**Delivery cart for hospital corridors**

**Who and why**
- Hospital logistics departments run their own fleets and pay for their own repairs.
- Porters lose hours pushing instruments and supplies between wards. We want a self-driving cart (AGV) that does these trips among patients and staff.

**Work**
- Carries 40 kg of goods at 1.8 m/s on level floors.
- Takes two bench instruments, each 300 × 280 mm, on top. They must not slide off.
- Has a lockable space for a 350 × 250 × 150 mm box.
- Loading height 600 to 800 mm.
- Runs 13 hours between charges. Recharges unattended at a dock within 5 hours.
- Climbs 1:12 ramps fully loaded, and holds there without power.

**Size and mass**
- At most 800 mm long and 600 mm wide.
- Turns on the spot within an 800 mm circle.
- At most 95 kg empty.

**Safety**
- Stops by itself for a person standing in its path, also at full speed and load.
- Stops on touch at the front, at less than 100 N.
- Has an emergency stop within reach of a standing person.
- Stop functions to PL d, for assessment under ISO 3691-4.

**Environment**
- Indoors. Wiped daily with disinfectant.
- Spills on top must not reach the electrics.

**Repairs, by one technician on site**
- Outer covers come off without tools.
- Battery changed in 10 minutes.
- A complete drive unit changed in 30 minutes.

**Volume and cost**
- 200 carts a year.
- Build cost at most 15,000 euros.
- Processes and suppliers are open.

The designer's answer:

**Loads that follow from the brief**

I allow 80 kg for the empty cart, so it weighs 120 kg loaded.
- A 1:12 ramp pulls back with 120 × 9.81 × 0.083 = 98 N. Rolling resistance at 2% adds 24 N, which makes 122 N.
- At 110 W average, 13 hours take 1,430 Wh.

**1. Turn about the middle**

Two driven wheels sit on the cart's centre line, with four swivel casters around them. Driven wheels 100 mm from one end of a 700 mm cart would swing the other end through a 600 mm radius. With the axle in the middle, the ends can be arcs about the turning centre. The widest swing is then 357 mm, at the stop button.

**2. Battery low, motors above it**

The 19 kg battery is the heaviest unit, so it lies in a tunnel between the wheels, 52 mm above the floor. It is 166 mm wide in a 176 mm tunnel and slides out to the rear.

A motor on the wheel's own axis would lose this place. Its 104 mm body would reach to 3.5 mm from the centre plane, through the battery. Two spur stages climb 147 mm instead and put the motor above the battery. At full droop 2 mm remain between them.

**3. Sprung driven wheels**

With rigid wheels the cart would hang on its casters at the foot of a ramp. There the front casters' contacts are 197 mm ahead and the rear ones 247 mm behind, so the wheels are left 197/12 × 247/444 = 9.1 mm in the air. Each gearbox therefore slides on two ground rods under two springs, 13 mm down and 15 mm up.

The springs give about 65 N each. With the modules' own weight, estimated at 14 kg for both, the tyres press with 400 N together. More would take load from the casters, which keep the cart upright. Loaded, each caster carries (1,177 − 400)/4 = 194 N. On an uneven floor two may carry it all, 389 N each, against a rating of 60 kg.

**4. Drive: what is needed and what is there**

| | Needed | Available |
|---|---|---|
| Speed at the 200 mm wheel | 172 rpm for 1.8 m/s | 3,500/20 = 175 rpm |
| Torque per wheel on the ramp | 122 N × 0.1 m/2 = 6.1 N m | 9 N m rated, 20 N m peak |
| Grip on the ramp | 122 N | 400 × 0.6 = 240 N |
| Holding on the ramp | 98 N | brakes 2 × 1 N m × 20/0.1 m = 400 N, so grip limits it to 240 N |

- **Gears:** 24/120 teeth at module 1, then 20/80 at module 1.5, in case-hardened 16MnCr5. At peak torque the last mesh carries 20/0.06 = 333 N on a 12 mm face.
- **Wheel bearings:** two 6004. If a wheel bottoms and takes half the loaded cart, 589 N, the outer one sees 589 × 79.5/44.5 = 1,050 N. A sideways skid at a friction of 0.6 adds 353 × 100/44.5 = 790 N. Its static rating is about 5 kN.
- **Case and lid:** milled 6061, with the seats of each piece bored in one holding.

**5. A folded and riveted chassis**

Two 4 mm walls of 5052 aluminium run the full length of the frame and carry everything. Floor, bulkhead and trays join them with studs and blind rivets. A welded steel frame needs a fixture, and the same walls in steel would weigh about three times as much. Steel is kept for caster brackets, drive hangers, the bumper's plate, and the end plates, ribs and battery door that the covers' magnets need.

**6. Seeing and touching people**

A safety scanner looks out through a slot all round the front, 191 mm above the floor, over 250 degrees. The walls are notched and the covers slotted for its fan.

On the level, grip allows 240/120 = 2 m/s², so a loaded stop from 1.8 m/s takes 0.81 m. With 0.27 s for reaction it takes 1.3 m. A ramp down needs more, so the field is 1.9 m long, which is still too tight.

Below the slot, a bumper slides 8 mm on two sprung rods against two pairs of switches. Its springs give 30 N at rest and 45 N at full stroke. Each rod runs in a short bronze land and in an acetal slot further back, so a low push does not cock it and a corner push can rock it.

A separate safety controller works brakes, drive torque and contactors without the main controller. Sonars look forward and to the rear.

**7. Skin and cabinet**

The covers are 3 mm ABS, all vacuum-formed except the plain curved one over the battery door. At 200 sets a year the cost aim rules out injection tools of this size. Only the magnet mounts and the caps of the light discs are moulded. Magnets hold every cover but the bumper's, so these need no tool. Clips in grooves would need one at the bumper, so two spring cotters go through its rods instead and are pulled by hand.

The cabinet's shell is 1.5 mm stainless 304, because it is wiped and knocked daily. Its 2 mm deck lies 688 mm high inside a rim that stands 18 mm above it. A foam seal under the deck and sealing washers under its screws are meant to keep spills out. Inside, a walled tray separates goods from the computer. The controls sit in a recess at the rear, and only the stop button stands out.

**Making**
- Chassis, brackets, cabinet: laser-cut and folded. The cabinet is TIG welded, brushed and passivated.
- Covers: vacuum-formed with 3 degrees of draft at the sides, then routed.
- Curved plastic panels: routed, bent hot over a form.
- Gears: turned, hobbed, case-hardened, ground in the bore. Shafts and guide rods: turned and ground.
- Deck seal: cut on a steel-rule die.
- Bought: motors with brake and encoder, wheels, casters, battery, servo drives, scanner, safety controller, switches, sonars, computer, operator panel, locks, hinges.

**Cables**
- Motor leads run above the battery and have slack for the 28 mm of wheel travel.
- Bumper and side covers have loops too. Each slot lamp's lead is tied to its cover, away from the tyre.
- All wiring into the cabinet passes one grommet in the floor hatch.
- No lead crosses the laser's fan.

**Assembly**
1. Join floor, walls, bulkhead and trays. Add casters and ribs.
2. Build each drive module on the bench. Hang it on three studs and add four screws.
3. Fit bumper plate, slot floor, scanner and bumper. Push the spring cotters through the bumper's rods from below.
4. Slide in the battery, plug it in, hang its door.
5. Fit bay deck, support bars and controllers, then the covers.
6. Bolt on the welded cabinet and plug in its leads through the floor opening. Add hatch, computer, tray, deck and door.

**Service**
- Battery: pull off the inner rear cover, unlock the door, unplug two leads, slide it out.
- Drive: pull off the side cover, jack the wheel up and pin it, undo three nuts and four screws. Lower the unit about 4 mm as it leaves the studs, so that the motor's sockets pass the wall's window. Its leads are long enough to follow it out, and are unplugged there.

**Check against the brief**
- 40 kg at 1.8 m/s: met by calculation with new, unflattened tyres (1.83 m/s). Worn or pressed below 196 mm, they fall short at the motor's rated speed; the gear ratio must then come down.
- Two instruments: met. Their outer corners lie 318 mm from the centre, inside the rim's 340 mm. A stop at 2 m/s² pushes them with a fifth of their weight, and the 18 mm rim catches them.
- Locked box: met. The way in is about 290 × 177 mm, and the tray is 387 mm deep.
- Loading height: met, 688 mm, or 706 mm over the rim.
- 13 hours: **missed** if it drives loaded all the time. Electronics, brakes and contactors take 83 W at their listed currents and rolling takes 24 N × 1.8 m/s = 43 W, together 1,640 Wh. With pauses, at 110 W average, to be tested: it uses 93% of the 1,536 Wh, so an aged battery will fall short. Will the buyer replace it that early, or take a larger, heavier pack?
- Recharge: 60 Ah/15 A = 4 hours plus the final taper. Electronics left on take up to 2.5 A of that, which makes 4.8 hours, so they must sleep at the dock or the current must rise. To be tested.
- Ramp: met by calculation, climbing and holding.
- Length 703 mm, width 500 mm, turning circle 714 mm: met.
- Mass: about 80 kg estimated. To be weighed.
- Stop for a person: **missed** down a ramp at full speed, to be tested on the level. On the level, 0.81 m holds only at a friction of 0.6. Down a ramp at full speed and the same friction, (240 − 98)/120 = 1.18 m/s² takes 1.37 m to brake, and 0.27 s to react adds 0.49 m. Together they make 1.86 m. The 1.9 m field leaves too little for the scanner's measuring error and for the bumper's face, 80 mm ahead of the scanner's axis, so it must be lengthened by both. The safety controller has no slope signal, so this field is on at full speed everywhere, and on the level the cart stops earlier than it must. The shorter fields for lower speeds must be worked out for the ramp too.
- Touch below 100 N: **missed** above 0.18 m/s and above the bumper, otherwise to be tested with the switches. Braking at 2 m/s² without any delay, the cart stops within the 8 mm stroke only from 0.18 m/s or less, so a faster contact ends on the hard stop. The bumper covers the front up to 170 mm; a touch above it does not stop the cart. A deeper foam contact bumper must also cover the front above the slot, with a speed cap near people worked out from its travel. The bumper's face is 356 mm from the turning centre, so the 800 mm circle leaves 44 mm more travel and the cap lies below √(2 × 2 × 0.052) = 0.46 m/s.
- Emergency stop: **missed**. At 595 mm on the rear, a standing person has to stoop for it, and cannot reach it from the front. Two more buttons must stand on posts at the deck's front and rear, clear of the load; their height has to be tried out, and their foot on the 2 mm deck and a sealed way for their leads worked out. PL d: the controller is rated for it, the whole chain is to be assessed.
- Disinfectant: to be tested, above all on the acrylic and polycarbonate panels. Spills: **missed** at the cabinet door, otherwise to be tested. What runs over the rim can enter at the cabinet door's open 2 mm gap and drip past the tray to the computer's floor. The door needs a seal, which is not in the model yet.
- Covers without tools: met. Magnets hold the front, side and rear covers, and two spring cotters pulled by hand hold the bumper. The 10 and 30 minute changes: to be timed.
- 15,000 euros: not costed. Parts and hours must be added up before release. Formed covers and the riveted chassis serve it.

**Weak spots**
- Empty, a sideways push of (785 − 400) × 157/688 = 88 N at the deck unloads one side's casters, and less does so while they are swung inward. The covers leave no room to spread them. Covers and casters must both go wider, within the brief's 600 mm; the push the cart then stands has to be worked out and tested.
- The rear has sonars but no bumper. The stop button's head is the rearmost point, so backing into a wall presses it. The safety controller therefore blocks reversing: it takes the torque off when the mean of the two wheels runs backward, and the cart turns on the spot instead. It needs a dock that it can drive over and leave forward, which is still to be drawn. The charging contacts hang lowest under the tunnel, 32 mm above the floor, and pass over the dock too, so all of it but its own sprung contacts must stay below that.
- The laser notch weakens the walls just above the front casters. This needs a load test.

**Next steps**

None of these changes is in the model that follows.
1. Get the buyer's answer on the battery before the frame is redrawn: a larger pack does not fit the tunnel.
2. Draw and test what holds up release: stop buttons, front bumper with its speed cap near people, wider stance, dock, door seal, longer scanner field.

design.py (build123d, millimetres) builds the pieces and their assembly, and ends with product, the parts list, where each made piece names the folder of its shop programs. Its other words: bodies: what moves as one, the first standing still; joins: how the copies of a body hold; rolls: how it runs on the floor; cables: drawn only; order: each copy with the way it comes from, and how far; show: about six seconds of the product at work; along: threaded on before the wire is fixed; carries: the load of its use; yearly: how many are made in a year; spec: the ratings, loads, sizes and flows of such a product; tools: tool points with their payload; tolerances: datums, sizes and fits that matter, by piece. Part 1 of 4:

FILE: design.py
"""Hospital delivery AGV: a differential-drive platform under a stainless cabinet with a load deck.

The front faces -y and +x is the robot's left. The origin lies on the floor between the drive wheels.
"""
import functools
import math

from build123d import *


# ---------------------------------------------------------------- skin
SKIN = 3  # wall of the vacuum-formed covers
BODY_R, BODY_W, BASE_H = 344, 240, 383  # the ends are arcs about the turning centre; half width; height
CREASE_X = 185  # where the arc meets the corner face
SKIRT_Z, SLOT_Z, LASER_Z = 52, (170, 210), 191
EDGE_R, CORNER_R, CREASE_R, SIDE_DRAFT = 5, 12, 40, 3
LEDGE, LEDGE_SLOPE, LEDGE_RUN, LEDGE_THINNING = 18, 0.08, 30, 0.85  # return flanges, drafted toward the tool
SEAM_Y, SEAM, BUMPER_SEAM_Y = 200, 1.5, 230
FRONT_ROWS = ((SLOT_Z[1], BODY_R, 238), (381, BODY_R, 210))  # height, radius of the arc, y of the corner
REAR_ROWS = ((SKIRT_Z, BODY_R, 238), *FRONT_ROWS)
BUMPER_ROWS = ((SKIRT_Z, 349, 239), (90, 356, 247), (SLOT_Z[0], 356, 250))
SIDE_DEEP, SIDE_TOE_Y, SLOT_END_Y = 20, -216, -107
WHEEL_ARCH = (210, 12)  # the lower flange is cut back beside the wheel: length, depth left
FASCIA, FASCIA_Z, FASCIA_T, FASCIA_LAP = (200, 82, 9), 324, 2, 7  # dark front panel: width, height, corner
HATCH_X, HATCH_Z, HATCH_GAP = 108, 222, 2  # opening for the battery
SONAR, SONAR_X, SONAR_SLANT = (21, 19, 5), (60, 89), 12.5
SONAR_Z = {-1: 70, 1: 250}
SONAR_D, SONAR_L, SONAR_GRIP, SONAR_BEAD = 14, 22, 0.4, 1  # the sleeve and its bead are this much proud of the opening
DISC_Z, DISC_R, DISC_BORE_R, DISC_T = 204, 103, 80, 6  # light disc and its diffuser ring
DISC_SEAT = 0.1  # the flat of a formed cover stays this much thicker than its flanges
CAP_R, CAP_H, CAP_WALL, CAP_BOSS = 88, 10, 2.5, 7
DISC_SCREW_R, DISC_SCREW_ANGLES = 76, (45, 135, 225, 305)  # one is offset, so the board fits one way
LAMPS, LAMP_R, LAMP_HOLE = 18, 93, 9
LIGHT_BOARD_R, LIGHT_BOARD_GAP, BOARD_T = 98, 5, 1.6
LENS_D, LENS_L, LENS_DEEP, LENS_BED, LED_LEG = 10, 4, 12, 0.3, 4  # the lamp at the end of the slot
LAMP_SOCKET_ANGLE, LAMP_LOOP_R = 110, 150  # where its lead reaches the light board
LAMP_TIE = (-88, 325)  # y, z of the tie on the cover that keeps this lead off the tyre
LABEL, LABEL_R, LABEL_ANGLE = (75, 40, 0.5), 304, 21  # rating plate on the floor of the slot
MOUNT_D, MOUNT_H, MOUNT_WALL, MOUNT_DRAFT, PEG_D, PEG_HOLE = 25.6, 39, 2.5, 0.6, 9.4, 10.5
MAGNET = (20, 10, 5)
END_MOUNT_X, END_MOUNT_Z = 130, {-1: (240, 316), 1: (100, 316)}
SIDE_MOUNT_Y, SIDE_MOUNT_Z, HATCH_MOUNT_X, HATCH_MOUNT_Z = 146, (92, 288), 75, (75, 189)

# ---------------------------------------------------------------- cabinet
CAB_R, CAB_W, CAB_CORNER, CAB_H = 342, 237, 206, 296
CAB_T, CAB_PLATE, CAB_FIT, CAB_FLANGE = 1.5, 2, 0.1, 30
SEAL_T, SEAL_W, RIM_H = 7, 12, 20
FOAM_T = 10  # closed-cell EPDM under the deck and behind the battery door, squeezed by 30%; drawn unsqueezed amid its gap
DECK_Z = BASE_H + CAB_H + SEAL_T
WINDOW_Z, WINDOW_X, WINDOW_Y = (441, 644), 143, 154
PANEL_T, PANEL_LAP, TAPE_T = 3, 12, 0.8  # the white panels are bonded with foam tape
DECK_SCREWS, DECK_POST = [(s * x, y) for x, y in ((115, -304), (219, 0), (115, 304)) for s in (-1, 1)], 7.1
STIFFENER, STIFFENER_Y = (400, 40, 20), {"deck": (-105, 105), "floor": (-232, 232)}
CONSOLE, CONSOLE_Y, CONSOLE_Z, CONSOLE_LAP = (228, 98), 306.5, 595, 4  # recess in the rear face
OPERATOR_X, OPERATOR_CUT, OPERATOR_SCREWS, STOP_X, STOP_HOLE = 36, (108, 60), (124, 60), -72, 22.3
DOOR_GAP, DOOR_LEG, DOOR_LOCK_Y, DOOR_HINGE_Z = 2, 15, -134, (490, 595)  # the right-hand panel is a door
STRIKE, STRIKE_Y, DOOR_STOP = (26, 64, 36), -155.5, (12, 25)
SHELF, SHELF_LIP, SHELF_POST, SHELF_SCREWS = (390, 300, 190), 12, 70, (340, 240)
WELL, WELL_R, WELL_LAP, WELL_SCREWS = (192, 372), 60, (7, 22), (60, 398)  # service opening in the floor, over the core and the bay's openings
COMPUTER, COMPUTER_BODY, COMPUTER_SCREWS, COMPUTER_Y = (265, 155, 50), 238, (252.5, 102), -30
COMPUTER_PORT_X, COMPUTER_PORT_Z, COMPUTER_PORT_DEEP = (-70, -48, 48, 70), 31, 8  # the inner two are network ports
ANTENNAS, FEED = [(-90, -280), (90, -280)], (8, 115)
CARGO, CARGO_AT = (274, 262, 114), [(-12, -163), (-8, 136)]
COIL_AT, COIL_R = (18, 0), 66

# ---------------------------------------------------------------- chassis
BEND_R = {1.5: 1.5, 2: 2, 3: 4, 4: 5, 5: 8, 6: 6}  # inside radius by sheet thickness
CLEAR = {3: 3.4, 4: 4.5, 5: 5.5, 6: 6.6}
SINK = {3: 6.8, 4: 9.8}  # countersinks for ISO 10642
CLINCH = {3: (4.2, 6.3, 1.5), 4: (5.4, 7.9, 2), 5: (6.4, 8.7, 2), 6: (8.7, 11, 4)}  # hole, body, height
PITCH = {3: 0.5, 4: 0.7, 5: 0.8, 6: 1}
RIVET_D, RIVET_HOLE, WASHER_T, TIE_H = 4.8, 5, {5: 1, 6: 1.6}, 10
THIN, THICK = 2, 3
TUNNEL_X, WALL_T, END_Y = 88, 4, 300
WALL_X, WALL_Z = TUNNEL_X + WALL_T, (53, 341)
WALL_TOP_LEG, WALL_END_LEG = 36, 31
NOTCH_Y, NOTCH_Z = -207, (162, 215)  # the laser's fan passes through the walls here
MOTOR_WINDOW = (68, 200, 298)  # width, bottom, top
FLOOR_Z, FLOOR_Y, FLOOR_LEG = 45, 290, 25
FLOOR_STUDS, FLOOR_NOTCH = [(y, 62) for y in (-262, -150, 0, 150, 262)], (76, -250)  # the notch lets a hand reach the bumper's clips
END_RIVET_X, END_RIVET_Z = 109, {"bumper": (72, 146), "front": (234, 311), "rear": (70, 200, 311)}
END_PLATE_X, END_PLATE_TOP = 144, 334
BULKHEAD_Y, BULKHEAD_Z, BULKHEAD_RIVETS = -206, (56, 204), [(-193, 84), (-193, 188)]  # the rivets' tails lie beyond the stroke of the battery's buffers
TRAY_Z, TRAY_LEG, TRAY_RIVET_Z = 208, 24, 223
TRAY_Y, TRAY_RIVET_Y = {"drive": (-188, -57), "power": (45, 260)}, {"drive": (-166, -112), "power": (112, 245)}
RIB_Y, RIB_Z, RIB_STUD_Y, RIB_STUD_Z = 128, (75, 305), 142, (125, 255)
RIB_X = BODY_W - SKIN - MOUNT_H
BAY_Z = WALL_Z[1] + THIN  # floor of the payload bay
BAR, BAR_X, BAR_SCREW_Y, BAR_SINK, CAB_SCREW_Y = (20, 500, 40), 111, (-220, 0, 220), 6.5, (-202, 202)
BAY_OPENING, BAY_OPENINGS = (170, 138, 13), [(0, -131), (0, 131)]  # for cables, and to change the servo drives and contactors
GROMMET_HOLE, WALL_GROMMETS, WALL_GROMMET_HOLE = 40, [(-112, 300), (268, 285)], 20
CASTER_X, CASTER_Y, CASTER_H, CASTER_D, CASTER_W, CASTER_TRAIL = 157, 222, 100, 75, 25, 25
CASTER_PLATE, CASTER_BOLTS = (72, 62, 2.5), (56, 46)
FOOT, FOOT_T, FOOT_STUDS = (111, 90, 58), 6, [(-32, 29), (32, 29), (0, 47)]  # caster bracket; the front ones stop the bumper's corners
BATTERY, BATTERY_Y, BATTERY_Z, BATTERY_GRIP = (166, 443, 150), -183, 52, (33, 135)  # handle: reach, height
BATTERY_PLUGS, BATTERY_PLUG_Z = {"power": (22, 36), "data": (-25, 18)}, 172  # x, width
BATTERY_BUFFERS, BUFFER = [(-35, 145), (35, 145)], 20
RAIL, RAIL_X, RAIL_Y, RAIL_SCREWS = (20, 460, 6), 58, 50, (-215, 0, 215)
GATE_X, GATE_Z, GATE_LOCK, GATE_PAD = 95, (56, 204), (-65, 150), (70, 14, FOAM_T)  # battery door
LOCK_D, LOCK_FLAT, LOCK_L, LOCK_CAM = 16, 13.5, 25, 30
HINGE_L, HINGE_W, HINGE_T, HINGE_K, HINGE_HOLE_X, HINGE_HOLE_Y, GATE_HINGE_Z = 80, 21, 1, 5, 13, (-25, 25), 135
CHARGE_BLOCK, CHARGE_Y, CHARGE_SCREWS = (90, 80, 10), 245, [(0, -25), (0, 25)]
CONTACT, CONTACT_X, CONTACT_SCREWS = (24, 72, 3), 26, [(0, -20), (0, 20)]
TERMINAL_X, TERMINAL_W, LUG = 27, 18, (20, 6.5, 1)  # ring lug: reach, barrel, thickness

# ---------------------------------------------------------------- sensors and electrics
SCANNER, SCANNER_Y, SCANNER_Z, SCANNER_BACK, SCANNER_FAN = (102, 105, 90), -276, 217, 53, 250
SCANNER_SCREWS = [(x, z) for x in (-36, 36) for z in (240, 290)]
SCANNER_PLUG, SCANNER_PLUG_AT = (20, 14, 18), (18, -255)
CRADLE_Z, CRADLE_SCREWS = (222, 312), [(-204, 240), (-204, 295)]  # the upper ones lie in slots, for levelling
PAN_R, PAN_X, PAN_LEG = 340, 217, 48  # floor of the slot
PAN_SCREWS, PAN_BACK_SCREWS = [(-62, -287), (62, -287)], [(-45, 190), (45, 190)]
BUMP, CARRIER_Y, CARRIER_Z, CARRIER_H, CARRIER_X, CARRIER_WING, CARRIER_T = 8, -330, 120, 50, 142, 55, 5
GUIDE_X, GUIDE_Z, GUIDE_D, GUIDE_L, GUIDE_COLLAR, SHOULDER_WASHER = 62, 108, 16, 24, (24, 3), (14, 6.4, 2)
BUMPER_ROD, ROD_LEAD, ROD_PLAY, ROD_CLIP = (10, 126), 2, 0.4, (2, 11, 28)  # spring cotter: wire, reach above the rod's axis, depth of its eye below
SLIDE, SLIDE_SLOT, SLIDE_SCREWS = (30, 46, 6), 20, [(0, -16), (0, 16)]
BUMPER_SPRING = dict(wire=1.4, outer=20, active_coils=6, free_length=40, fitted_length=25)  # 15 N each at rest
SWITCHES, SWITCH_SCREW_X, SWITCH_L = [(x, 138) for x in (-72, -52, 52, 72)], 11, 26
CORE, CORE_T, CORE_FOOT, CORE_SCREWS = (159, 116, 31), 1.5, 16, (174, 80)
CORE_BOARD, CORE_BOARD_SCREWS, CORE_POST = (150, 110), (138, 64), 8
CORE_PITCH = 16
CORE_SOCKETS = {-1: ("right light", "right speaker", None, "safety controller", "drive bus", "scanner", None, "left speaker", "left light"),
                1: ("battery data", "extra bumpers", "sonar", None, "computer power", "computer data", "operator panel", None, "supply")}
GUARD, GUARD_Y, GUARD_SCREW_X, GUARD_PITCH, LANE_X = (150, 80, 34), -250, 81, 13, (86, 95)  # safety controller; its leads pass the core in two lanes a side
GUARD_SOCKETS = ("supply", "contactors", "right brake", "right drive", "core", "bumper", "scanner", "left drive", "left brake", "stop button", "brake release")
SERVO, SERVO_AT, SERVO_SCREW_Y = (68, 100, 32), [(43, -124), (-43, -124)], 56
SERVO_TERMINALS = {"motor": -42, "bus": 0, "supply": 40}
CONTACTOR, CONTACTOR_AT, CONTACTOR_SCREW_Y = (44, 50), [(40, 105), (-40, 105)], 30
FUSES, FUSES_Y, FUSES_SCREW_Y = (130, 46, 35), 220, 30
DIODE, DIODE_Y, DIODE_SCREW_X, DIODE_STUD_X = (60, 28, 22), 162, 36, 17
RESISTOR, RESISTOR_Y, RESISTOR_HOLES, RESISTOR_LUG_X = (27, 14, 14), 62, [(-9.15, -9.9), (9.15, 9.9)], 22
SONAR_BOX, SONAR_BOX_AT, SONAR_BOX_SCREW_X = (80, 50, 22), (-40, 240), 47
SPEAKER_AT, SPEAKER_CUT, SPEAKER_PITCH = [(168, -160), (-168, -160)], 48, 42
CHARGE_LEAD_Y, SUPPLY_LEAD_Z, LIGHT_TIE, BUMPER_LEAD_X, DROP_Y = 280, 322, (150, 293), 6, (-112, 165)
NETWORK_RISER, NETWORK_RISE = (55, -140), 7  # the scanner's network lead comes up here, and runs this far above its lane

# ---------------------------------------------------------------- drive module
# Its own axes: Z outward along the wheel shaft from the gear case's joint face, Y up.
WHEEL_D, WHEEL_W, WHEEL_Z, HUB_Z, WHEEL_WASHER = 200, 50, 48, (56.5, 87), (28, 6.4, 4)
AXLE_Z, CASE_X, TRAVEL = WHEEL_D / 2, 124, (-13, 15)
FAST, SLOW, BACKLASH = (1, 24, 120), (1.5, 20, 80), 0.06  # module, pinion, wheel: 5:1 and 4:1
COUNTER_Y = SLOW[0] * (SLOW[1] + SLOW[2]) / 2
MOTOR_Y = COUNTER_Y + FAST[0] * (FAST[1] + FAST[2]) / 2
CASE_R, ROOM_R, NECK_R, HEAD_X, HEAD_Y, CASE_FILLET = 69, 64, 27, 37, 189, 6.5
ROOM_DEEP, CASE_DEEP, BOSS_DEEP, SNOUT_DEEP, SNOUT_R, BOSS_R = 32, 36, 44, 52, 27, 19
EAR_X, EAR_Y, LID_EAR_X = 98, (-7, 85), 76
FILLER, FILLER_AT = (8, 1), (155, 24)  # M8 x 1, under a breather: each case takes 230 g of NLGI 00 fluid gear grease
LID_T, LID_POCKET, GASKET_T = 16, 11, 0.5
CASE_LUGS = [(s * x, y) for x, y in ((40, -57), (46, 128)) for s in (-1, 1)]
CASE_SCREWS = CASE_LUGS + [(s * x, y) for x, y in ((70, 38), (28, 183)) for s in (-1, 1)]
CASE_DOWELS, CASE_THREAD, CASE_DRILL = [(70, 2), (-70, 73)], 10, 13
DOWEL, DOWEL_SEAT, DOWEL_HOLE, DOWEL_GRIP, DOWEL_SLIP = (4, 20), 6, 8, 0.02, 0.05  # the dowels find the lid before the bearings do
BIG_BEARING, SMALL_BEARING, LIP_SEAL = (20, 42, 12), (12, 28, 8), (25, 35, 7)  # 6004, 6001, DIN 3760
SHIM_BORE, SHIM_T, END_PLAY = {6004: 30, 6001: 20}, 0.5, 0.15  # DIN 988; each shim's thickness is picked to leave its shaft this play
MOTOR_FLANGE, MOTOR_PILOT, MOTOR_PCD, MOTOR_SHAFT, MOTOR_EAR = 60, 50, 70, (11, 30), 7  # 60 mm servo flange
MOTOR_L, BRAKE_L, ENCODER_L, MOTOR_SOCKET = 58, 28, 18, 42
PINION_W, FAST_Z, FAST_W, FAST_HUB, SLOW_Z, SLOW_W, SLOW_HUB = 16, 2, 8, (24, 5), 16, 12, (34, 4)
COUNTER_SEAT, SHAFT_COLLAR, WHEEL_SEAT, END_THREAD = 15, 24, 19.97, (12, 15)
GEAR_HOLES = (6, 24, 35)  # count, diameter, circle radius
KEYS = {"pinion": (4, 10, 2.5, 1.8), "counter": (5, 12, 3, 2.3), "gear": (6, 14, 3.5, 2.8), "wheel": (6, 25, 3.5, 2.8)}  # DIN 6885: b, l, t1, t2
KEY_Z = {"pinion": 22, "counter": 8, "gear": 20, "wheel": 70}
ROD_X, ROD_Z, ROD_D, ROD_Y, BUSH = 85, 12, 11.96, (-25, 224), (12, 14, 15)
PIN_D, PIN_DEEP, PIN_Y, PIN_LIFT = 6, 3, 60, 12  # a fitter's 6 x 10 pin bottoms in the case and holds the wheel raised, with 3 left to grip
JACK_Z, JACK_L = 30, 40  # a screw under one ear lifts the wheel until the pin goes in; it is parked under the droop, and locked by its nut
DROOP_RING = (20, 11.6, 5)  # grips its rod
WHEEL_SPRING = dict(wire=2, outer=18, active_coils=28, free_length=185, fitted_length=ROD_Y[1] - EAR_Y[1])
HANGER_X, HANGER_LOW, HANGER_LEG, HANGER_BUFFER_X = 95, 45, 58, 22
HANGER_FOOT, HANGER_FOOT_LEG = (124, 35), 72
HANGER_STUDS, HANGER_SCREWS = [(x, 209) for x in (-60, 0, 60)], [(x, y) for x in (-113, 113) for y in (-8, 22)]

ADD, CUT, KEEP = Mode.ADD, Mode.SUBTRACT, Mode.INTERSECT
SECTION = Plane(origin=(0, 0, 0), x_dir=(1, 0, 0), z_dir=(0, -1, 0))  # u = x, v = z, depth = -y


# ================================================================ features
def grid(across, along, centre=(0, 0)):
    return [(centre[0] + i * across / 2, centre[1] + j * along / 2) for i in (-1, 1) for j in (-1, 1)]


def polar(radius, angles):
    return [(radius * math.cos(math.radians(a)), radius * math.sin(math.radians(a))) for a in angles]


def on_arc(radius, x):
    return math.sqrt(radius**2 - x**2)


def setback(t):
    """From a flange's outer face to the start of its bend."""
    return BEND_R[t] + t


def patch(x0, x1, y0, y1, r=0, mode=ADD):
    """A rectangle in the open sketch."""
    with Locations(((x0 + x1) / 2, (y0 + y1) / 2)):
        if r:
            RectangleRounded(abs(x1 - x0), abs(y1 - y0), r, mode=mode)
        else:
            Rectangle(abs(x1 - x0), abs(y1 - y0), mode=mode)


def block(x0, x1, y0, y1, z0, z1, r=0, mode=ADD, plane=Plane.XY):
    with BuildSketch(plane.offset(z0)) as outline:
        patch(x0, x1, y0, y1, r)
    extrude(outline.sketch, z1 - z0, dir=plane.z_dir, mode=mode)


def pad(width, length, z0, z1, r=0, mode=ADD, at=(0, 0), plane=Plane.XY):
    block(at[0] - width / 2, at[0] + width / 2, at[1] - length / 2, at[1] + length / 2, z0, z1, r, mode, plane)


def posts(points, d, z0, z1, plane=Plane.XY, mode=ADD):
    with BuildSketch(plane.offset(z0)) as circles:
        with Locations(*points):
            Circle(d / 2)
    extrude(circles.sketch, z1 - z0, dir=plane.z_dir, mode=mode)


def holes(points, d, z0=-1, z1=6, plane=Plane.XY):
    posts(points, d, z0, z1, plane, CUT)


def drilled(points, d, z0, z1, plane=Plane.XY):
    """Blind holes from z0 to z1 that end in the drill's point."""
    tip = z1 + math.copysign(0.3 * d, z1 - z0)
    with BuildPart() as drill:
        turned((0, z0), (d / 2, z0), (d / 2, z1), (0, tip))
    with Locations(plane), Locations(*points):
        add(drill.part, mode=CUT)


def hexagon(across_flats, z0, z1, mode=ADD):
    with BuildSketch(Plane.XY.offset(z0)) as outline:
        RegularPolygon(across_flats / 2, 6, major_radius=False)
    extrude(outline.sketch, z1 - z0, mode=mode)


def turned(*profile, mode=ADD):
    """A profile of (radius, z) revolved about Z."""
    with BuildSketch(SECTION) as half:
        with BuildLine():
            Polyline(*profile, close=True)
        make_face()
    revolve(half.sketch.faces(), Axis.Z, mode=mode)


def bent_section(points, t, plane):
    """The section of a sheet whose middle runs through the points, with its bend radius at each corner."""
    points = [Vector(p) for p in points]
    ways = [(b - a).normalized() for a, b in zip(points, points[1:])]
    lefts = [Vector(-w.Y, w.X) for w in ways]
    middle, edges = BEND_R[t] + t / 2, []
    for skin in (-t / 2, t / 2):
        last = points[0] + lefts[0] * skin
        for corner, a, b, na, nb in zip(points[1:], ways, ways[1:], lefts, lefts[1:]):
            turn = math.atan2(a.cross(b).Z, a.dot(b))
            radius = math.copysign(middle, turn)
            centre = corner - a * radius * math.tan(turn / 2) + na * radius
            arc = [centre + n * (skin - radius) for n in (na, (na + nb).normalized(), nb)]
            edges += [Edge.make_line(last, arc[0]), Edge.make_three_point_arc(*arc)]
            last = arc[2]
        edges.append(Edge.make_line(last, points[-1] + lefts[-1] * skin))
    edges += [Edge.make_line(points[k] - lefts[k] * t / 2, points[k] + lefts[k] * t / 2) for k in (0, -1)]
    return plane * Face(Wire(edges))


def flange(a, b, t, leg):
    """A flange bent up along a to b, leg high outside. The sheet lies to the left and ends where the bend starts."""
    a, b = Vector(a), Vector(b)
    along, out = (b - a).normalized(), BEND_R[t] + t / 2
    plane = Plane(origin=b, x_dir=(along.Y, -along.X, 0), z_dir=-along)
    extrude(bent_section([(-1, t / 2), (out, t / 2), (out, leg)], t, plane), (b - a).length, dir=-along)


def channel(half, y0, y1, t, leg):
    """A web with a flange up at each side, half wide outside."""
    x = half - setback(t)
    block(-x, x, y0, y1, 0, t)
    flange((x, y0), (x, y1), t, leg)
    flange((-x, y1), (-x, y0), t, leg)


def hat(width, length, height, foot, t):
    x, toe = (width - t) / 2, width / 2 + foot
    line = [(-toe, t / 2), (-x, t / 2), (-x, height - t / 2), (x, height - t / 2), (x, t / 2), (toe, t / 2)]
    extrude(bent_section(line, t, SECTION.offset(-length / 2)), length, dir=SECTION.z_dir)


def sector(r0, r1, half_angle, z0, z1, end=-1, mode=ADD):
    """Part of a ring about Z, toward the front (-1) or the rear (1)."""
    with BuildSketch(SECTION) as section:
        patch(r0, r1, z0, z1)
    revolve(section.sketch.rotate(Axis.Z, 90 * end - half_angle).faces(), Axis.Z, 2 * half_angle, mode=mode)


def spanned(x, radius):
    return math.degrees(math.asin(x / radius))


def ring(outside, bore, height):
    with BuildPart() as piece:
        turned((bore / 2, 0), (outside / 2, 0), (outside / 2, height), (bore / 2, height))
    return piece.part


CENTRE = [(0, 0)]
DISC_SCREWS = polar(DISC_SCREW_R, DISC_SCREW_ANGLES)
LAMP_ANGLES = [360 * k / LAMPS for k in range(LAMPS)]
MOTOR_SCREWS = polar(MOTOR_PCD / 2, (45, 135, 225, 315))


# ================================================================ covers
def corner_points(radius, width, corner, inset, draft=0):
    """Where the arc meets the corner face, and where that meets the side, on an outline moved in by inset."""
    along = (Vector(CREASE_X, on_arc(radius, CREASE_X)) - Vector(width, corner)).normalized()
    normal, side = Vector(along.Y, -along.X), Vector(*polar(1, [draft])[0])
    distance = normal.dot(Vector(width, corner)) - inset
    crease = normal * distance + along * on_arc(radius - inset, distance)
    return crease, crease + along * ((side.dot(Vector(width, corner) - crease) - inset) / side.dot(along))


def drafted_width(y):
    return BODY_W - (y - SEAM_Y) * math.tan(math.radians(SIDE_DRAFT))


def nose(z, radius, corner, inset):
    """The plan of an end cover at height z, closed at the wheels' axis."""
    lean = math.tan(math.radians(SIDE_DRAFT))
    c, k = corner_points(radius, drafted_width(corner), corner, inset, SIDE_DRAFT)
    back = k.X + k.Y * lean
    with BuildSketch(Plane.XY.offset(z)) as plan:
        with BuildLine():
            ThreePointArc((-c.X, -c.Y), (0, inset - radius), (c.X, -c.Y))
            Polyline((c.X, -c.Y), (k.X, -k.Y), (back, 0), (-back, 0), (-k.X, -k.Y), (-c.X, -c.Y))
        make_face()
        fillet(plan.vertices().group_by(Axis.Y)[1], max(CORNER_R - inset, EDGE_R))
        fillet(plan.vertices().group_by(Axis.Y)[0], CREASE_R - inset)
    return plan.sketch


@functools.cache
def end_body(rows, wall, below):
    """The solid inside an end cover's outer face (wall 0) or inner face. below: it has a lower ledge too."""
    rise, step = LEDGE_RUN * LEDGE_SLOPE, wall * LEDGE_THINNING
    low, high = (rows[0][0] + step * below, *rows[0][1:]), (rows[-1][0] - step, *rows[-1][1:])
    levels = [nose(*row, wall) for row in (low, *rows[1:-1], high)] + [nose(high[0] + rise, *high[1:], LEDGE_RUN + wall)]
    if below:
        levels.insert(0, nose(low[0] - rise, *low[1:], LEDGE_RUN + wall))
    with BuildPart() as body:
        loft(levels, ruled=True)
        for z in [high[0]] + [low[0]] * below:
            fillet([e for e in body.edges() if all(abs((e @ u).Z - z) < 0.01 for u in (0, 1)) and e.center().Y < -1], EDGE_R - 0.6 * wall)
    return body.part


def end_shell(rows, below, seam):
    add(end_body(rows, 0, below))
    block(-2 * BODY_W, 2 * BODY_W, -2 * BODY_R, -seam, 0, 2 * BASE_H, mode=KEEP)
    add(end_body(rows, SKIN, below), mode=CUT)
    for row in [rows[-1]] + [rows[0]] * below:
        extrude(nose(*row, LEDGE), 2 * EDGE_R, both=True, mode=CUT)


def sonar_openings(z):
    for x in (*SONAR_X, *(-x for x in SONAR_X)):
        pad(*SONAR[:2], END_Y, 2 * END_Y, SONAR[2], CUT, (x, z), SECTION)


def make_front_cover():
    with BuildPart() as cover:
        end_shell(FRONT_ROWS, True, SEAM_Y)
        pad(*FASCIA[:2], END_Y, 2 * END_Y, FASCIA[2], CUT, (0, FASCIA_Z), SECTION)
    return cover.part


def make_bumper_cover():
    with BuildPart() as cover:
        end_shell(BUMPER_ROWS, False, BUMPER_SEAM_Y)
        sonar_openings(SONAR_Z[-1])
    return cover.part


def make_outer_rear_cover():
    with BuildPart() as cover:
        end_shell(REAR_ROWS, False, SEAM_Y)
        sonar_openings(SONAR_Z[1])
        block(-HATCH_X, HATCH_X, 0, HATCH_Z, END_Y, 2 * END_Y, EDGE_R, CUT, SECTION)
    return cover.part


HATCH_ARC = (BODY_R - SKIN, BODY_R, spanned(HATCH_X - HATCH_GAP, BODY_R), 0, HATCH_Z - HATCH_GAP - SKIRT_Z)
FASCIA_ARC = (BODY_R - SKIN - FASCIA_T, BODY_R - SKIN, spanned(FASCIA[0] / 2 + FASCIA_LAP, BODY_R - SKIN), 0, FASCIA[1] + 2 * FASCIA_LAP)
PANEL_ARC = (CAB_R - CAB_T - TAPE_T - PANEL_T, CAB_R - CAB_T - TAPE_T, spanned(WINDOW_X + PANEL_LAP, CAB_R), 0, WINDOW_Z[1] - WINDOW_Z[0] + 2 * PANEL_LAP)


def make_inner_rear_cover():
    with BuildPart() as cover:
        sector(*HATCH_ARC)
    return cover.part


def make_dark_front_panel():
    with BuildPart() as panel:
        sector(*FASCIA_ARC)
    return panel.part


def side_outline(z, wall):
    """The side cover seen from the left, at z from its outer face; its flanges lean in by the draft."""
    i = wall + (z + SIDE_DEEP) * math.tan(math.radians(SIDE_DRAFT))
    end = SEAM_Y - SEAM - i
    with BuildSketch(Plane.XY.offset(z)) as outline:
        patch(-end, end, SKIRT_Z + i, BASE_H - 0.5 - i)
        patch(SIDE_TOE_Y + i, 0, SKIRT_Z + i, LASER_Z)
        patch(-BODY_R, SLOT_END_Y + i, SLOT_Z[0] + 1 - i, SLOT_Z[1] - 1 + i, mode=CUT)
        fillet([v for v in outline.vertices() if abs(v.X) > end - 1], CORNER_R - 2 - i)
        fillet([v for v in outline.vertices() if abs(v.X - SLOT_END_Y - i) < 0.01], EDGE_R + i)
    return outline.sketch


@functools.cache
def side_body(wall, deep):
    with BuildPart() as body:
        loft([side_outline(-deep, wall), side_outline(-wall, wall)], ruled=True)
        fillet(body.faces().sort_by(Axis.Z)[-1].edges(), EDGE_R - wall)
    return body.part


def side_cover(side):
    with BuildPart() as cover:
        add(side_body(0, SIDE_DEEP))
        add(side_body(SKIN, SIDE_DEEP + 1), mode=CUT)
        holes([(LASER_Z, -LENS_DEEP)], LENS_D, SLOT_END_Y - 2, SLOT_END_Y + 6, Plane.YZ)
        pad(WHEEL_ARCH[0], 2 * AXLE_Z, -SIDE_DEEP, -WHEEL_ARCH[1], mode=CUT)
        if side < 0:
            mirror(about=Plane.YZ, mode=Mode.REPLACE)
        holes([(x, DISC_Z + y) for x, y in polar(LAMP_R, LAMP_ANGLES)], LAMP_HOLE, -SKIN - 1, 1)
        holes([(x, DISC_Z + y) for x, y in DISC_SCREWS], CLEAR[3], -SKIN - 1, 1)
    return cover.part


def make_left_side_cover():
    return side_cover(1)


def make_right_side_cover():
    return side_cover(-1)


def make_light_diffuser_ring():
    return ring(2 * DISC_R, 2 * DISC_BORE_R, DISC_T)


def make_light_disc_cap():
    """A shallow dome whose rim holds the diffuser down; z = 0 is the rim's underside."""
    crown, land = CAP_H - DISC_T, CAP_R - 6
    with BuildPart() as cap:
        with BuildSketch(SECTION):
            with BuildLine():
                TangentArc((0, crown), (CAP_R - 1, CAP_WALL), tangent=(1, 0))
                Polyline((CAP_R - 1, CAP_WALL), (CAP_R - 0.05, CAP_WALL - 0.8), (CAP_R, 0), (land, 0))
                TangentArc((0, crown - CAP_WALL), (land, 0), tangent=(1, 0))
                Line((0, crown - CAP_WALL), (0, crown))
            make_face()
        revolve(axis=Axis.Z)
        with BuildSketch(Plane.XY.offset(1)):
            with Locations(*DISC_SCREWS):
                Circle(CAP_BOSS / 2)
        extrude(amount=-1 - DISC_T, taper=1)
        holes(DISC_SCREWS, 2.3, -DISC_T, 1)
    return cap.part


def magnet_cup():
    """A cup for a ring magnet round a hollow locating peg, on a skirt that is bonded to the cover."""
    lean, floor = math.tan(math.radians(MOUNT_DRAFT)), MAGNET[2] + MOUNT_WALL
    r, seat, peg = MOUNT_D / 2, MAGNET[0] / 2 + 0.1, PEG_D / 2
    turned((0, -8), (peg - 1.7, -8), (peg - 0.1, -3), (peg, MAGNET[2]), (seat, MAGNET[2]), (seat + 0.1, 0), (r, 0), (r - MOUNT_H * lean, MOUNT_H),
           (seat + (MOUNT_H - floor) * lean, MOUNT_H), (seat, floor), (peg - 2.2, floor), (peg - 3, -5.5), (0, -5.5))


def make_flat_cover_mount():
    with BuildPart() as mount:
        magnet_cup()
    return mount.part


def curved_mount(x):
    """A magnet cup whose skirt fits an end cover's arc at x."""
    with BuildPart() as mount:
        magnet_cup()
        posts([(-x, -END_Y - THIN)], 2 * (BODY_R - SKIN), -MOUNT_D, MOUNT_D, SECTION, KEEP)
    return mount.part


def make_curved_cover_mount():
    return curved_mount(END_MOUNT_X)


def make_hatch_mount():
    return curved_mount(HATCH_MOUNT_X)


# ================================================================ cabinet
def cabinet_plan(inset, radius=CAB_R, width=CAB_W, corner=CAB_CORNER):
    c, k = corner_points(radius, width, corner, inset)
    with BuildSketch() as plan:
        with BuildLine():
            for s in (1, -1):
                ThreePointArc((-s * c.X, -s * c.Y), (0, s * (inset - radius)), (s * c.X, -s * c.Y))
                Polyline((s * c.X, -s * c.Y), (s * k.X, -s * k.Y), (s * k.X, s * k.Y), (s * c.X, s * c.Y))
        make_face()
        fillet(plan.vertices(), max(setback(CAB_T) - inset, BEND_R[CAB_T]))
    return plan.sketch


def half_wall(height):
    """Half of the cabinet's outline in sheet: a rolled arc, two corner faces and two half sides."""
    extrude(cabinet_plan(0), height)
    extrude(cabinet_plan(CAB_T), height, mode=CUT)
    block(-CAB_R, CAB_R, 0, 2 * CAB_R, 0, height, mode=CUT)


def make_front_shell():
    z0, z1 = (z - BASE_H for z in WINDOW_Z)
    with BuildPart() as shell:
        half_wall(CAB_H)
        pad(2 * CAB_R, 2 * WINDOW_Y, z0, z1, mode=CUT)
        sector(CAB_R - 5, CAB_R + 5, spanned(WINDOW_X, CAB_R), z0, z1, mode=CUT)
    return shell.part


DOOR_PIN_Y = WINDOW_Y - DOOR_GAP / 2
DOOR_SCREWS = [(DOOR_PIN_Y + HINGE_HOLE_X, z + y) for z in DOOR_HINGE_Z for y in HINGE_HOLE_Y]


def make_rear_shell():
    half = CONSOLE[1] / 2 - CONSOLE_LAP
    with BuildPart() as shell:
        half_wall(CAB_H)
        pad(2 * CAB_R, 2 * WINDOW_Y, *(z - BASE_H for z in WINDOW_Z), mode=CUT)
        sector(CAB_R - 5, CAB_R + 5, spanned(CONSOLE[0] / 2 - CONSOLE_LAP, CAB_R), CONSOLE_Z - BASE_H - half, CONSOLE_Z - BASE_H + half, mode=CUT)
        holes([(-y, z - BASE_H) for y, z in DOOR_SCREWS], CLINCH[4][0], CREASE_X, CAB_R, Plane.YZ)
    return shell.part


def make_deck_rim():
    with BuildPart() as rim:
        half_wall(RIM_H)
    return rim.part


CAB_SCREWS = [(s * BAR_X, y) for s in (-1, 1) for y in CAB_SCREW_Y]
COMPUTER_HOLES = grid(*COMPUTER_SCREWS, (0, COMPUTER_Y))
CAB_NUTS = {4: COMPUTER_HOLES + grid(*WELL_SCREWS), 6: ANTENNAS + grid(*SHELF_SCREWS)}


def make_cabinet_floor():
    with BuildPart() as floor:
        extrude(cabinet_plan(CAB_T + CAB_FIT), CAB_PLATE)
        pad(*WELL, 0, CAB_PLATE, WELL_R, CUT)
        holes(CAB_SCREWS, CLEAR[6])
        for d, points in CAB_NUTS.items():
            holes(points, CLINCH[d][0])
    return floor.part


def make_floor_hatch():
    """Shuts the service opening; the computer stands on its two wings."""
    with BuildPart() as hatch:
        pad(*(size + 2 * lap for size, lap in zip(WELL, WELL_LAP)), 0, THIN, 8)
        pad(COMPUTER[0] + 5, COMPUTER[1], 0, THIN, 8, at=(0, COMPUTER_Y))
        holes(CAB_NUTS[4], CLEAR[5])
        holes([FEED], GROMMET_HOLE)
    return hatch.part


def make_cabinet_flange():
    with BuildPart() as frame:
        extrude(cabinet_plan(CAB_T + CAB_FIT), THICK)
        extrude(cabinet_plan(CAB_FLANGE), THICK, mode=CUT)
        holes(DECK_SCREWS, DECK_POST)
    return frame.part


def make_deck_seal():
    with BuildPart() as seal:
        extrude(cabinet_plan(0.5), FOAM_T)
        extrude(cabinet_plan(0.5 + SEAL_W), FOAM_T, mode=CUT)
    return seal.part


def make_load_deck():
    with BuildPart() as deck:
        extrude(cabinet_plan(CAB_T + CAB_FIT), CAB_PLATE)
        holes(DECK_SCREWS, CLEAR[5])
    return deck.part


def make_deck_stiffener():
    length, width, leg = STIFFENER
    with BuildPart() as stiffener:
        channel(width / 2, -length / 2, length / 2, CAB_T, leg)
    return stiffener.part


def make_white_front_panel():
    with BuildPart() as panel:
        sector(*PANEL_ARC)
    return panel.part


WINDOW_H, WINDOW_MID = WINDOW_Z[1] - WINDOW_Z[0], sum(WINDOW_Z) / 2


def make_white_side_panel():
    with BuildPart() as panel:
        pad(2 * (WINDOW_Y + PANEL_LAP), WINDOW_H + 2 * PANEL_LAP, 0, PANEL_T, EDGE_R)
    return panel.part


def make_side_panel_tape():
    with BuildPart() as tape:
        pad(2 * (WINDOW_Y + PANEL_LAP), WINDOW_H + 2 * PANEL_LAP, 0, TAPE_T, EDGE_R)
        pad(2 * WINDOW_Y, WINDOW_H, 0, TAPE_T, mode=CUT)
    return tape.part


def make_front_panel_tape():
    with BuildPart() as tape:
        sector(PANEL_ARC[1], CAB_R - CAB_T, *PANEL_ARC[2:])
        sector(PANEL_ARC[0], CAB_R, spanned(WINDOW_X, CAB_R), PANEL_LAP, PANEL_LAP + WINDOW_H, mode=CUT)
    return tape.part


def lock_hole(at):
    """The double-D hole of a 16 mm cam lock."""
    with BuildSketch() as hole:
        with Locations(at):
            Circle(LOCK_D / 2 + 0.15)
            Rectangle(2 * LOCK_D, LOCK_FLAT + 0.3, mode=KEEP)
    extrude(hole.sketch, THIN, mode=CUT)


def make_cabinet_door():
    """Z points inward; a flange above and below stiffens it."""
    x, y = WINDOW_Y - DOOR_GAP, WINDOW_H / 2 - DOOR_GAP - setback(CAB_T)
    with BuildPart() as door:
        block(-x, x, -y, y, 0, CAB_T)
        for s in (1, -1):
            flange((s * x, s * y), (-s * x, s * y), CAB_T, DOOR_LEG)
        lock_hole((DOOR_LOCK_Y, 0))
    return door.part


def make_door_strike():
    """An angle inside the door frame: the door shuts on its two tabs, and the lock's cam swings into its slot."""
    foot, length, leg = STRIKE
    gap = length / 2 + 2
    with BuildPart() as strike:
        with BuildSketch():
            patch(-foot, DOOR_STOP[0], -gap - DOOR_STOP[1], gap + DOOR_STOP[1], 5)
            patch(-setback(CAB_T) - 1, leg, -gap, gap, mode=CUT)
        extrude(amount=CAB_T)
        flange((-setback(CAB_T), -length / 2), (-setback(CAB_T), length / 2), CAB_T, leg)
        block(-26, 26, LOCK_L - CAB_T - 0.5, LOCK_L - CAB_T + 4, -5, 5, mode=CUT, plane=Plane.YZ)
    return strike.part


def make_console():
    """The recess in the cabinet's rear face that holds the operator panel and the stop button."""
    x, y = (size / 2 - setback(CAB_T) for size in CONSOLE)
    inner = CAB_R - CAB_T - CAB_FIT
    with BuildPart() as console:
        block(-x, x, -y, y, 0, CAB_T)
        for s in (1, -1):
            flange((s * (x - 1), s * y), (s * (1 - x), s * y), CAB_T, CAB_R - CONSOLE_Y)
        posts([(0, -CONSOLE_Y)], 2 * inner, -CONSOLE[1], CONSOLE[1], SECTION, KEEP)
        for s in (1, -1):
            flange((s * x, s * (1 - y)), (s * x, s * (y - 1)), CAB_T, on_arc(inner, CONSOLE[0] / 2) - CONSOLE_Y)
        pad(*OPERATOR_CUT, -1, 5, 2, CUT, (OPERATOR_X, 0))
        holes(grid(*OPERATOR_SCREWS, (OPERATOR_X, 0)), CLINCH[4][0])
        holes([(STOP_X, 0)], STOP_HOLE)  # IEC 60947-5-1, 22 mm
    return console.part


def make_cabinet_shelf():
    """A tray that keeps goods and spills from the electrics: three walls, and a lip at the door."""
    x, y = (size / 2 - setback(CAB_T) for size in SHELF[:2])
    with BuildPart() as shelf:  # its corners are sealed
        block(-x, x, -y, y, 0, CAB_T)
        for s, leg in ((1, SHELF[2]), (-1, SHELF_LIP)):
            flange((s * (x - 1), s * y), (s * (1 - x), s * y), CAB_T, SHELF[2])
            flange((s * x, s * (1 - y)), (s * x, s * (y - 1)), CAB_T, leg)
        holes(grid(*SHELF_SCREWS), CLEAR[6])
    return shelf.part


# ================================================================ chassis
DRIVE_STUDS = [(x, AXLE_Z + y) for x, y in HANGER_STUDS]
DRIVE_SCREWS = [(x, AXLE_Z + y) for x, y in HANGER_SCREWS]
CASTER_STUDS = [(end * CASTER_Y + y, CASTER_H + z) for end in (-1, 1) for y, z in FOOT_STUDS]
RIB_STUDS = [(end * RIB_STUD_Y, z) for end in (-1, 1) for z in RIB_STUD_Z]
GATE_RIVET_Z = tuple(GATE_HINGE_Z + y for y in HINGE_HOLE_Y)
TRAY_RIVETS = [(y, TRAY_RIVET_Z) for row in TRAY_RIVET_Y.values() for y in row]


@functools.cache
def make_left_wall():
    """X runs rearward, Y up, Z outward from the battery tunnel."""
    end, top = END_Y - setback(WALL_T), WALL_Z[1] - setback(WALL_T)
    low, high, cam = WALL_Z[0] + 5, top - 6, END_Y + THIN - LOCK_L
    with BuildPart() as wall:
        with BuildSketch():
            patch(-end, end, WALL_Z[0], top)
            patch(-2 * END_Y, NOTCH_Y, *NOTCH_Z, 2, CUT)
            patch(-MOTOR_WINDOW[0] / 2, MOTOR_WINDOW[0] / 2, *MOTOR_WINDOW[1:], 4, CUT)
            patch(cam - 4, cam + 0.2, GATE_LOCK[1] - 26, GATE_LOCK[1] + 9, 1, CUT)  # takes the door lock's cam
            patch(168, 240, 248, 308, 10, CUT)  # hand hole to the fuses
            with Locations(CRADLE_SCREWS[1]):
                SlotCenterToCenter(3, CLEAR[5], mode=CUT)
        extrude(amount=WALL_T)
        flange((end - 6, top), (6 - end, top), WALL_T, WALL_TOP_LEG)
        flange((end, low), (end, high), WALL_T, WALL_END_LEG)
        flange((-end, NOTCH_Z[0] - 4), (-end, low), WALL_T, WALL_END_LEG)
        flange((-end, high), (-end, NOTCH_Z[1] + 5), WALL_T, WALL_END_LEG)
        holes(BULKHEAD_RIVETS + TRAY_RIVETS, RIVET_HOLE)
        holes(FLOOR_STUDS + RIB_STUDS + DRIVE_STUDS + CASTER_STUDS, 6)
        holes(DRIVE_SCREWS, CLINCH[6][0])
        holes(CRADLE_SCREWS[:1], CLEAR[5])
        holes(WALL_GROMMETS, WALL_GROMMET_HOLE)
        holes([(y, BAR_X - TUNNEL_X) for y in BAR_SCREW_Y], CLINCH[6][0], -WALL_Z[1], -top, SECTION)
        holes([(z, END_RIVET_X - TUNNEL_X) for z in END_RIVET_Z["rear"] + GATE_RIVET_Z], RIVET_HOLE, end, END_Y, Plane.YZ)
        holes([(z, END_RIVET_X - TUNNEL_X) for z in END_RIVET_Z["bumper"] + END_RIVET_Z["front"]], RIVET_HOLE, -END_Y, -end, Plane.YZ)
    return wall.part


def make_right_wall():
    with BuildPart() as wall:
        mirror(make_left_wall(), Plane.YZ)
    return wall.part


RAIL_HOLES = [(s * RAIL_X, RAIL_Y + y) for s in (-1, 1) for y in RAIL_SCREWS]
CHARGE_HOLES = [(x, CHARGE_Y + y) for x, y in CHARGE_SCREWS]


def make_tunnel_floor():
    with BuildPart() as floor:
        channel(WALL_X + THICK, -FLOOR_Y, FLOOR_Y, THICK, FLOOR_LEG)
        block(-FLOOR_NOTCH[0], FLOOR_NOTCH[0], -2 * FLOOR_Y, FLOOR_NOTCH[1], 0, THICK, 12, CUT)
        holes([(y, z - FLOOR_Z) for y, z in FLOOR_STUDS], CLEAR[6], -BODY_W, BODY_W, Plane.YZ)
        holes(RAIL_HOLES, CLINCH[4][0])
        holes(CHARGE_HOLES, CLEAR[4])
    return floor.part


BULKHEAD_MID, HARNESS_Z = sum(BULKHEAD_Z) / 2, 90
GUIDES = [(s * GUIDE_X, GUIDE_Z) for s in (1, -1)]
SLIDE_HOLES = [(x + dx, z + dz) for x, z in GUIDES for dx, dz in SLIDE_SCREWS]


def make_bulkhead():
    """Closes the tunnel's front; Z points rearward and Y down."""
    half = (BULKHEAD_Z[1] - BULKHEAD_Z[0]) / 2
    with BuildPart() as bulkhead:
        channel(TUNNEL_X, -half, half, THICK, 26)
        holes([(BULKHEAD_MID - z, y - BULKHEAD_Y) for y, z in BULKHEAD_RIVETS], RIVET_HOLE, -BODY_W, BODY_W, Plane.YZ)
        holes([(x, BULKHEAD_MID - z) for x, z in BATTERY_BUFFERS], CLINCH[6][0])
        holes([(x, BULKHEAD_MID - z) for x, z in PAN_BACK_SCREWS + SLIDE_HOLES], CLINCH[4][0])
        for x, z in GUIDES:  # the tails of the bumper's rods pass here
            pad(SLIDE_SLOT + 2, BUMPER_ROD[0] + 4, 0, THICK, 5, CUT, (x, BULKHEAD_MID - z))
        holes([(0, BULKHEAD_MID - HARNESS_Z)], GROMMET_HOLE)
    return bulkhead.part


SERVO_SCREWS = [(x, y + s * SERVO_SCREW_Y) for x, y in SERVO_AT for s in (-1, 1)]
POWER_SCREWS = [(x, y + s * CONTACTOR_SCREW_Y) for x, y in CONTACTOR_AT for s in (-1, 1)]
POWER_SCREWS += [at for s in (-1, 1) for at in ((0, FUSES_Y + s * FUSES_SCREW_Y), (s * DIODE_SCREW_X, DIODE_Y))]
RESISTOR_SCREWS = [(x, RESISTOR_Y + y) for x, y in RESISTOR_HOLES]
TRAY_NUTS = {"drive": {4: SERVO_SCREWS}, "power": {4: POWER_SCREWS, 3: RESISTOR_SCREWS}}


def tray(which):
    with BuildPart() as piece:
        channel(TUNNEL_X, *TRAY_Y[which], THIN, TRAY_LEG)
        holes([(y, TRAY_RIVET_Z - TRAY_Z) for y in TRAY_RIVET_Y[which]], RIVET_HOLE, -BODY_W, BODY_W, Plane.YZ)
        for d, points in TRAY_NUTS[which].items():
            holes(points, CLINCH[d][0])
    return piece.part


def make_drive_tray():
    return tray("drive")


def make_power_tray():
    return tray("power")


RIB_MID, RIB_HALF = ((WALL_X + RIB_X) / 2, sum(RIB_Z) / 2), ((RIB_X - WALL_X) / 2, (RIB_Z[1] - RIB_Z[0]) / 2)


def make_outrigger():
    """A steel rib from the wall to the side cover, whose magnets hold on its two tabs."""
    x, y = RIB_HALF[0] - setback(THIN), RIB_HALF[1]
    tab = 2 * (SIDE_MOUNT_Z[0] - RIB_Z[0])
    with BuildPart() as rib:
        with BuildSketch():
            patch(-x, x, -y, y)
            patch(0, 2 * x, tab + 10 - y, y - tab - 10, 15, CUT)
        extrude(amount=THIN)
        flange((-x, y), (-x, -y), THIN, 24)
        for y0 in (-y, y - tab):
            flange((x, y0), (x, y0 + tab), THIN, 32)
        holes([(z - RIB_MID[1], RIB_STUD_Y - RIB_Y) for z in RIB_STUD_Z], CLEAR[6], -RIB_HALF[0], -x, Plane.YZ)
        holes([(z - RIB_MID[1], SIDE_MOUNT_Y - RIB_Y) for z in SIDE_MOUNT_Z], PEG_HOLE, x, RIB_HALF[0], Plane.YZ)
    return rib.part


CASTER_TAPS = grid(*CASTER_BOLTS[::-1], (0, CASTER_X - WALL_X))


def make_caster_bracket():
    """An angle on the wall's studs; Z points outward and y = 0 is the caster's seat."""
    reach, width, height = FOOT
    with BuildPart() as bracket:
        block(-width / 2, width / 2, setback(FOOT_T), height, 0, FOOT_T)
        flange((-width / 2, setback(FOOT_T)), (width / 2, setback(FOOT_T)), FOOT_T, reach)
        fillet(bracket.edges().filter_by(Axis.Z).group_by(Axis.Y)[-1] + bracket.edges().filter_by(Axis.Y).group_by(Axis.Z)[-1], 6)
        holes(FOOT_STUDS, CLEAR[6])
        holes(CASTER_TAPS, 6, -FOOT_T, 0, SECTION)
    return bracket.part


def end_rivets(which):
    return [(s * END_RIVET_X, z) for s in (-1, 1) for z in END_RIVET_Z[which]]


def end_plate(rivets, end, bottom, opening):
    """A steel arch across the walls' ends; the end cover's magnets hold on it."""
    with BuildPart() as plate:
        with BuildSketch():
            patch(-END_PLATE_X, END_PLATE_X, bottom, END_PLATE_TOP, 4)
            patch(-opening[0], opening[0], 0, opening[1], 3, CUT)
        extrude(amount=THIN)
        holes(rivets, RIVET_HOLE)
        holes([(s * END_MOUNT_X, z) for s in (-1, 1) for z in END_MOUNT_Z[end]], PEG_HOLE)
    return plate.part


def make_front_plate():
    return end_plate(end_rivets("front"), -1, NOTCH_Z[1] + 5, (SCANNER[0] / 2 + 5, SCANNER_Z + SCANNER[2] + 5))


def make_rear_plate():
    return end_plate(end_rivets("rear") + [(-END_RIVET_X, z) for z in GATE_RIVET_Z], 1, GATE_Z[0], (GATE_X + DOOR_GAP, GATE_Z[1] + DOOR_GAP))


def make_battery_door():
    with BuildPart() as door:
        block(-GATE_X, GATE_X, *GATE_Z, 0, THIN, 3)
        lock_hole((-GATE_LOCK[0], GATE_LOCK[1]))
        holes([(s * HATCH_MOUNT_X, z) for s in (-1, 1) for z in HATCH_MOUNT_Z], PEG_HOLE)
    return door.part


def make_door_pad():
    with BuildPart() as cushion:
        pad(*GATE_PAD[:2], 0, GATE_PAD[2], 3)
    return cushion.part


SWITCH_SCREWS = [(x, z + s * SWITCH_SCREW_X) for x, z in SWITCHES for s in (-1, 1)]

def make_bumper_plate():
    """Carries the bumper's guides and switches; Z points rearward."""
    top, wide = NOTCH_Z[0] - setback(THIN), TUNNEL_X - 8
    with BuildPart() as plate:
        block(-TUNNEL_X - WALL_END_LEG, TUNNEL_X + WALL_END_LEG, WALL_Z[0] + 5, top, 0, THIN, 3)
        flange((wide, top), (-wide, top), THIN, 25)
        holes(end_rivets("bumper"), RIVET_HOLE)
        holes(GUIDES, GUIDE_D + 0.2)
        holes(SWITCHES, 11)
        holes(SWITCH_SCREWS, CLEAR[3])
        holes([(0, HARNESS_Z - 4)], WALL_GROMMET_HOLE)
        holes([(x, y + END_Y + THIN) for x, y in PAN_SCREWS], CLINCH[4][0], -NOTCH_Z[0], -top, SECTION)
    return plate.part


def make_slot_floor():
    """The black floor of the scanner slot; its three flanges stand just behind the laser's fan."""
    slope = math.tan(math.radians(SCANNER_FAN / 2 - 90))
    inner, outer = [(x, SCANNER_Y + 2 + slope * x) for x in (WALL_X + 12, PAN_X - 6)]
    back, wide = BULKHEAD_Y - setback(THIN), TUNNEL_X - 16
    with BuildPart() as floor:
        extrude(cabinet_plan(0, PAN_R, PAN_X, 250), THIN)
        with BuildSketch():
            behind = [(WALL_X + 5, back), (WALL_X + 5, inner[1] - 7 * slope), (BODY_W, outer[1] + (BODY_W - outer[0]) * slope), (BODY_W, BODY_R)]
            Polygon(*behind, *[(-x, y) for x, y in reversed(behind)], align=None)
        extrude(amount=THIN, mode=CUT)
        flange((wide, back), (-wide, back), THIN, PAN_LEG)
        flange(outer, inner, THIN, PAN_LEG)
        flange((-inner[0], inner[1]), (-outer[0], outer[1]), THIN, PAN_LEG)
        holes(PAN_SCREWS, CLEAR[4])
        holes([(x, z - NOTCH_Z[0]) for x, z in PAN_BACK_SCREWS], CLEAR[4], -BULKHEAD_Y, -back, SECTION)
    return floor.part


CRADLE_MID, CRADLE_Y = sum(CRADLE_Z) / 2, SCANNER_Y + SCANNER_BACK


def make_scanner_bracket():
    """Z points rearward and Y down."""
    half = (CRADLE_Z[1] - CRADLE_Z[0]) / 2
    with BuildPart() as bracket:
        channel(TUNNEL_X, -half, half, THICK, 30)
        holes([(x, CRADLE_MID - z) for x, z in SCANNER_SCREWS], CLEAR[5])
        holes([(CRADLE_MID - z, y - CRADLE_Y) for y, z in CRADLE_SCREWS], CLINCH[5][0], -BODY_W, BODY_W, Plane.YZ)
    return bracket.part


def make_bumper_carrier():
    """A bar whose wings are bonded inside the bumper cover out to its corners, where they land on the caster brackets; Z points forward."""
    (_, radius, corner), inset = BUMPER_ROWS[1], SKIN + CARRIER_T / 2 + 0.1
    middle = radius - inset
    crease, flank = corner_points(radius, drafted_width(corner), corner, inset + 0.3, SIDE_DRAFT)
    tip = crease + (flank - crease).normalized() * CARRIER_WING
    wing = [(on_arc(middle, CARRIER_T / 2 - CARRIER_Y), CARRIER_T / 2), (CARRIER_X, on_arc(middle, CARRIER_X) + CARRIER_Y), *((p.X, p.Y + CARRIER_Y) for p in (crease, tip))]
    with BuildPart() as carrier:
        extrude(bent_section([(-x, z) for x, z in reversed(wing)] + wing, CARRIER_T, SECTION.offset(-CARRIER_H / 2)), CARRIER_H, dir=SECTION.z_dir)
        holes([(x, z - CARRIER_Z) for x, z in GUIDES], CLEAR[6])
    return carrier.part


GUIDE_NOSE = -CARRIER_Y - END_Y - THIN - BUMP - SHOULDER_WASHER[2]  # the nose is the bumper's hard stop
GUIDE_BORE, GUIDE_LAND, GUIDE_RELIEF = BUMPER_ROD[0] + ROD_PLAY, 3, 12
GUIDE_GROOVE, GUIDE_NECK = (15.2, 1.1), THIN + 0.15  # DIN 471
ROD_STOP = BUMP + GUIDE_L  # the clip rests on the guide's tail


def make_bumper_rod():
    """It runs in the guide's land and, 110 further back, in a slide, so that a push at the cover's lower edge can't cock it."""
    d, length = BUMPER_ROD
    with BuildPart() as rod:
        turned((0, 0), (d / 2, 0), (d / 2, length - ROD_LEAD), (d / 2 - ROD_LEAD, length), (0, length))
        holes([(0, ROD_STOP + ROD_CLIP[0] / 2)], ROD_CLIP[0] + 0.3, -d, d, SECTION)
        end_thread(0, 1)
    return rod.part


def make_bumper_slide():
    """Its level slot holds a rod's tail up and down, and lets it swing sideways when a corner is pushed."""
    with BuildPart() as slide:
        with BuildSketch():
            RectangleRounded(*SLIDE[:2], 4)
            SlotOverall(SLIDE_SLOT, GUIDE_BORE, mode=CUT)
        extrude(amount=SLIDE[2])
        holes(SLIDE_SCREWS, CLEAR[4])
    return slide.part


def make_bumper_guide():
    """It bears on a short land, so a push on a corner rocks the bumper and can't jam it."""
    land, cone = GUIDE_NOSE - GUIDE_LAND, (GUIDE_RELIEF - GUIDE_BORE) / 2 * math.tan(math.radians(20))
    r, collar, tail, groove = GUIDE_D / 2, GUIDE_COLLAR[0] / 2, GUIDE_NOSE - GUIDE_L, GUIDE_GROOVE[0] / 2
    with BuildPart() as guide:
        turned((GUIDE_RELIEF / 2, tail), (r - 0.5, tail), (r, tail + 0.5), (r, -GUIDE_NECK - GUIDE_GROOVE[1]), (groove, -GUIDE_NECK - GUIDE_GROOVE[1]), (groove, -GUIDE_NECK),
               (r, -GUIDE_NECK), (r, 0), (collar, 0), (collar, GUIDE_COLLAR[1]), (r, GUIDE_COLLAR[1]), (r, GUIDE_NOSE - 0.5), (r - 0.5, GUIDE_NOSE),
               (GUIDE_BORE / 2, GUIDE_NOSE), (GUIDE_BORE / 2, land), (GUIDE_RELIEF / 2, land - cone))
    return guide.part


BOX_SCREWS = [at for s in (-1, 1) for at in ((SONAR_BOX_AT[0] + s * SONAR_BOX_SCREW_X, SONAR_BOX_AT[1]), (s * GUARD_SCREW_X, GUARD_Y))]
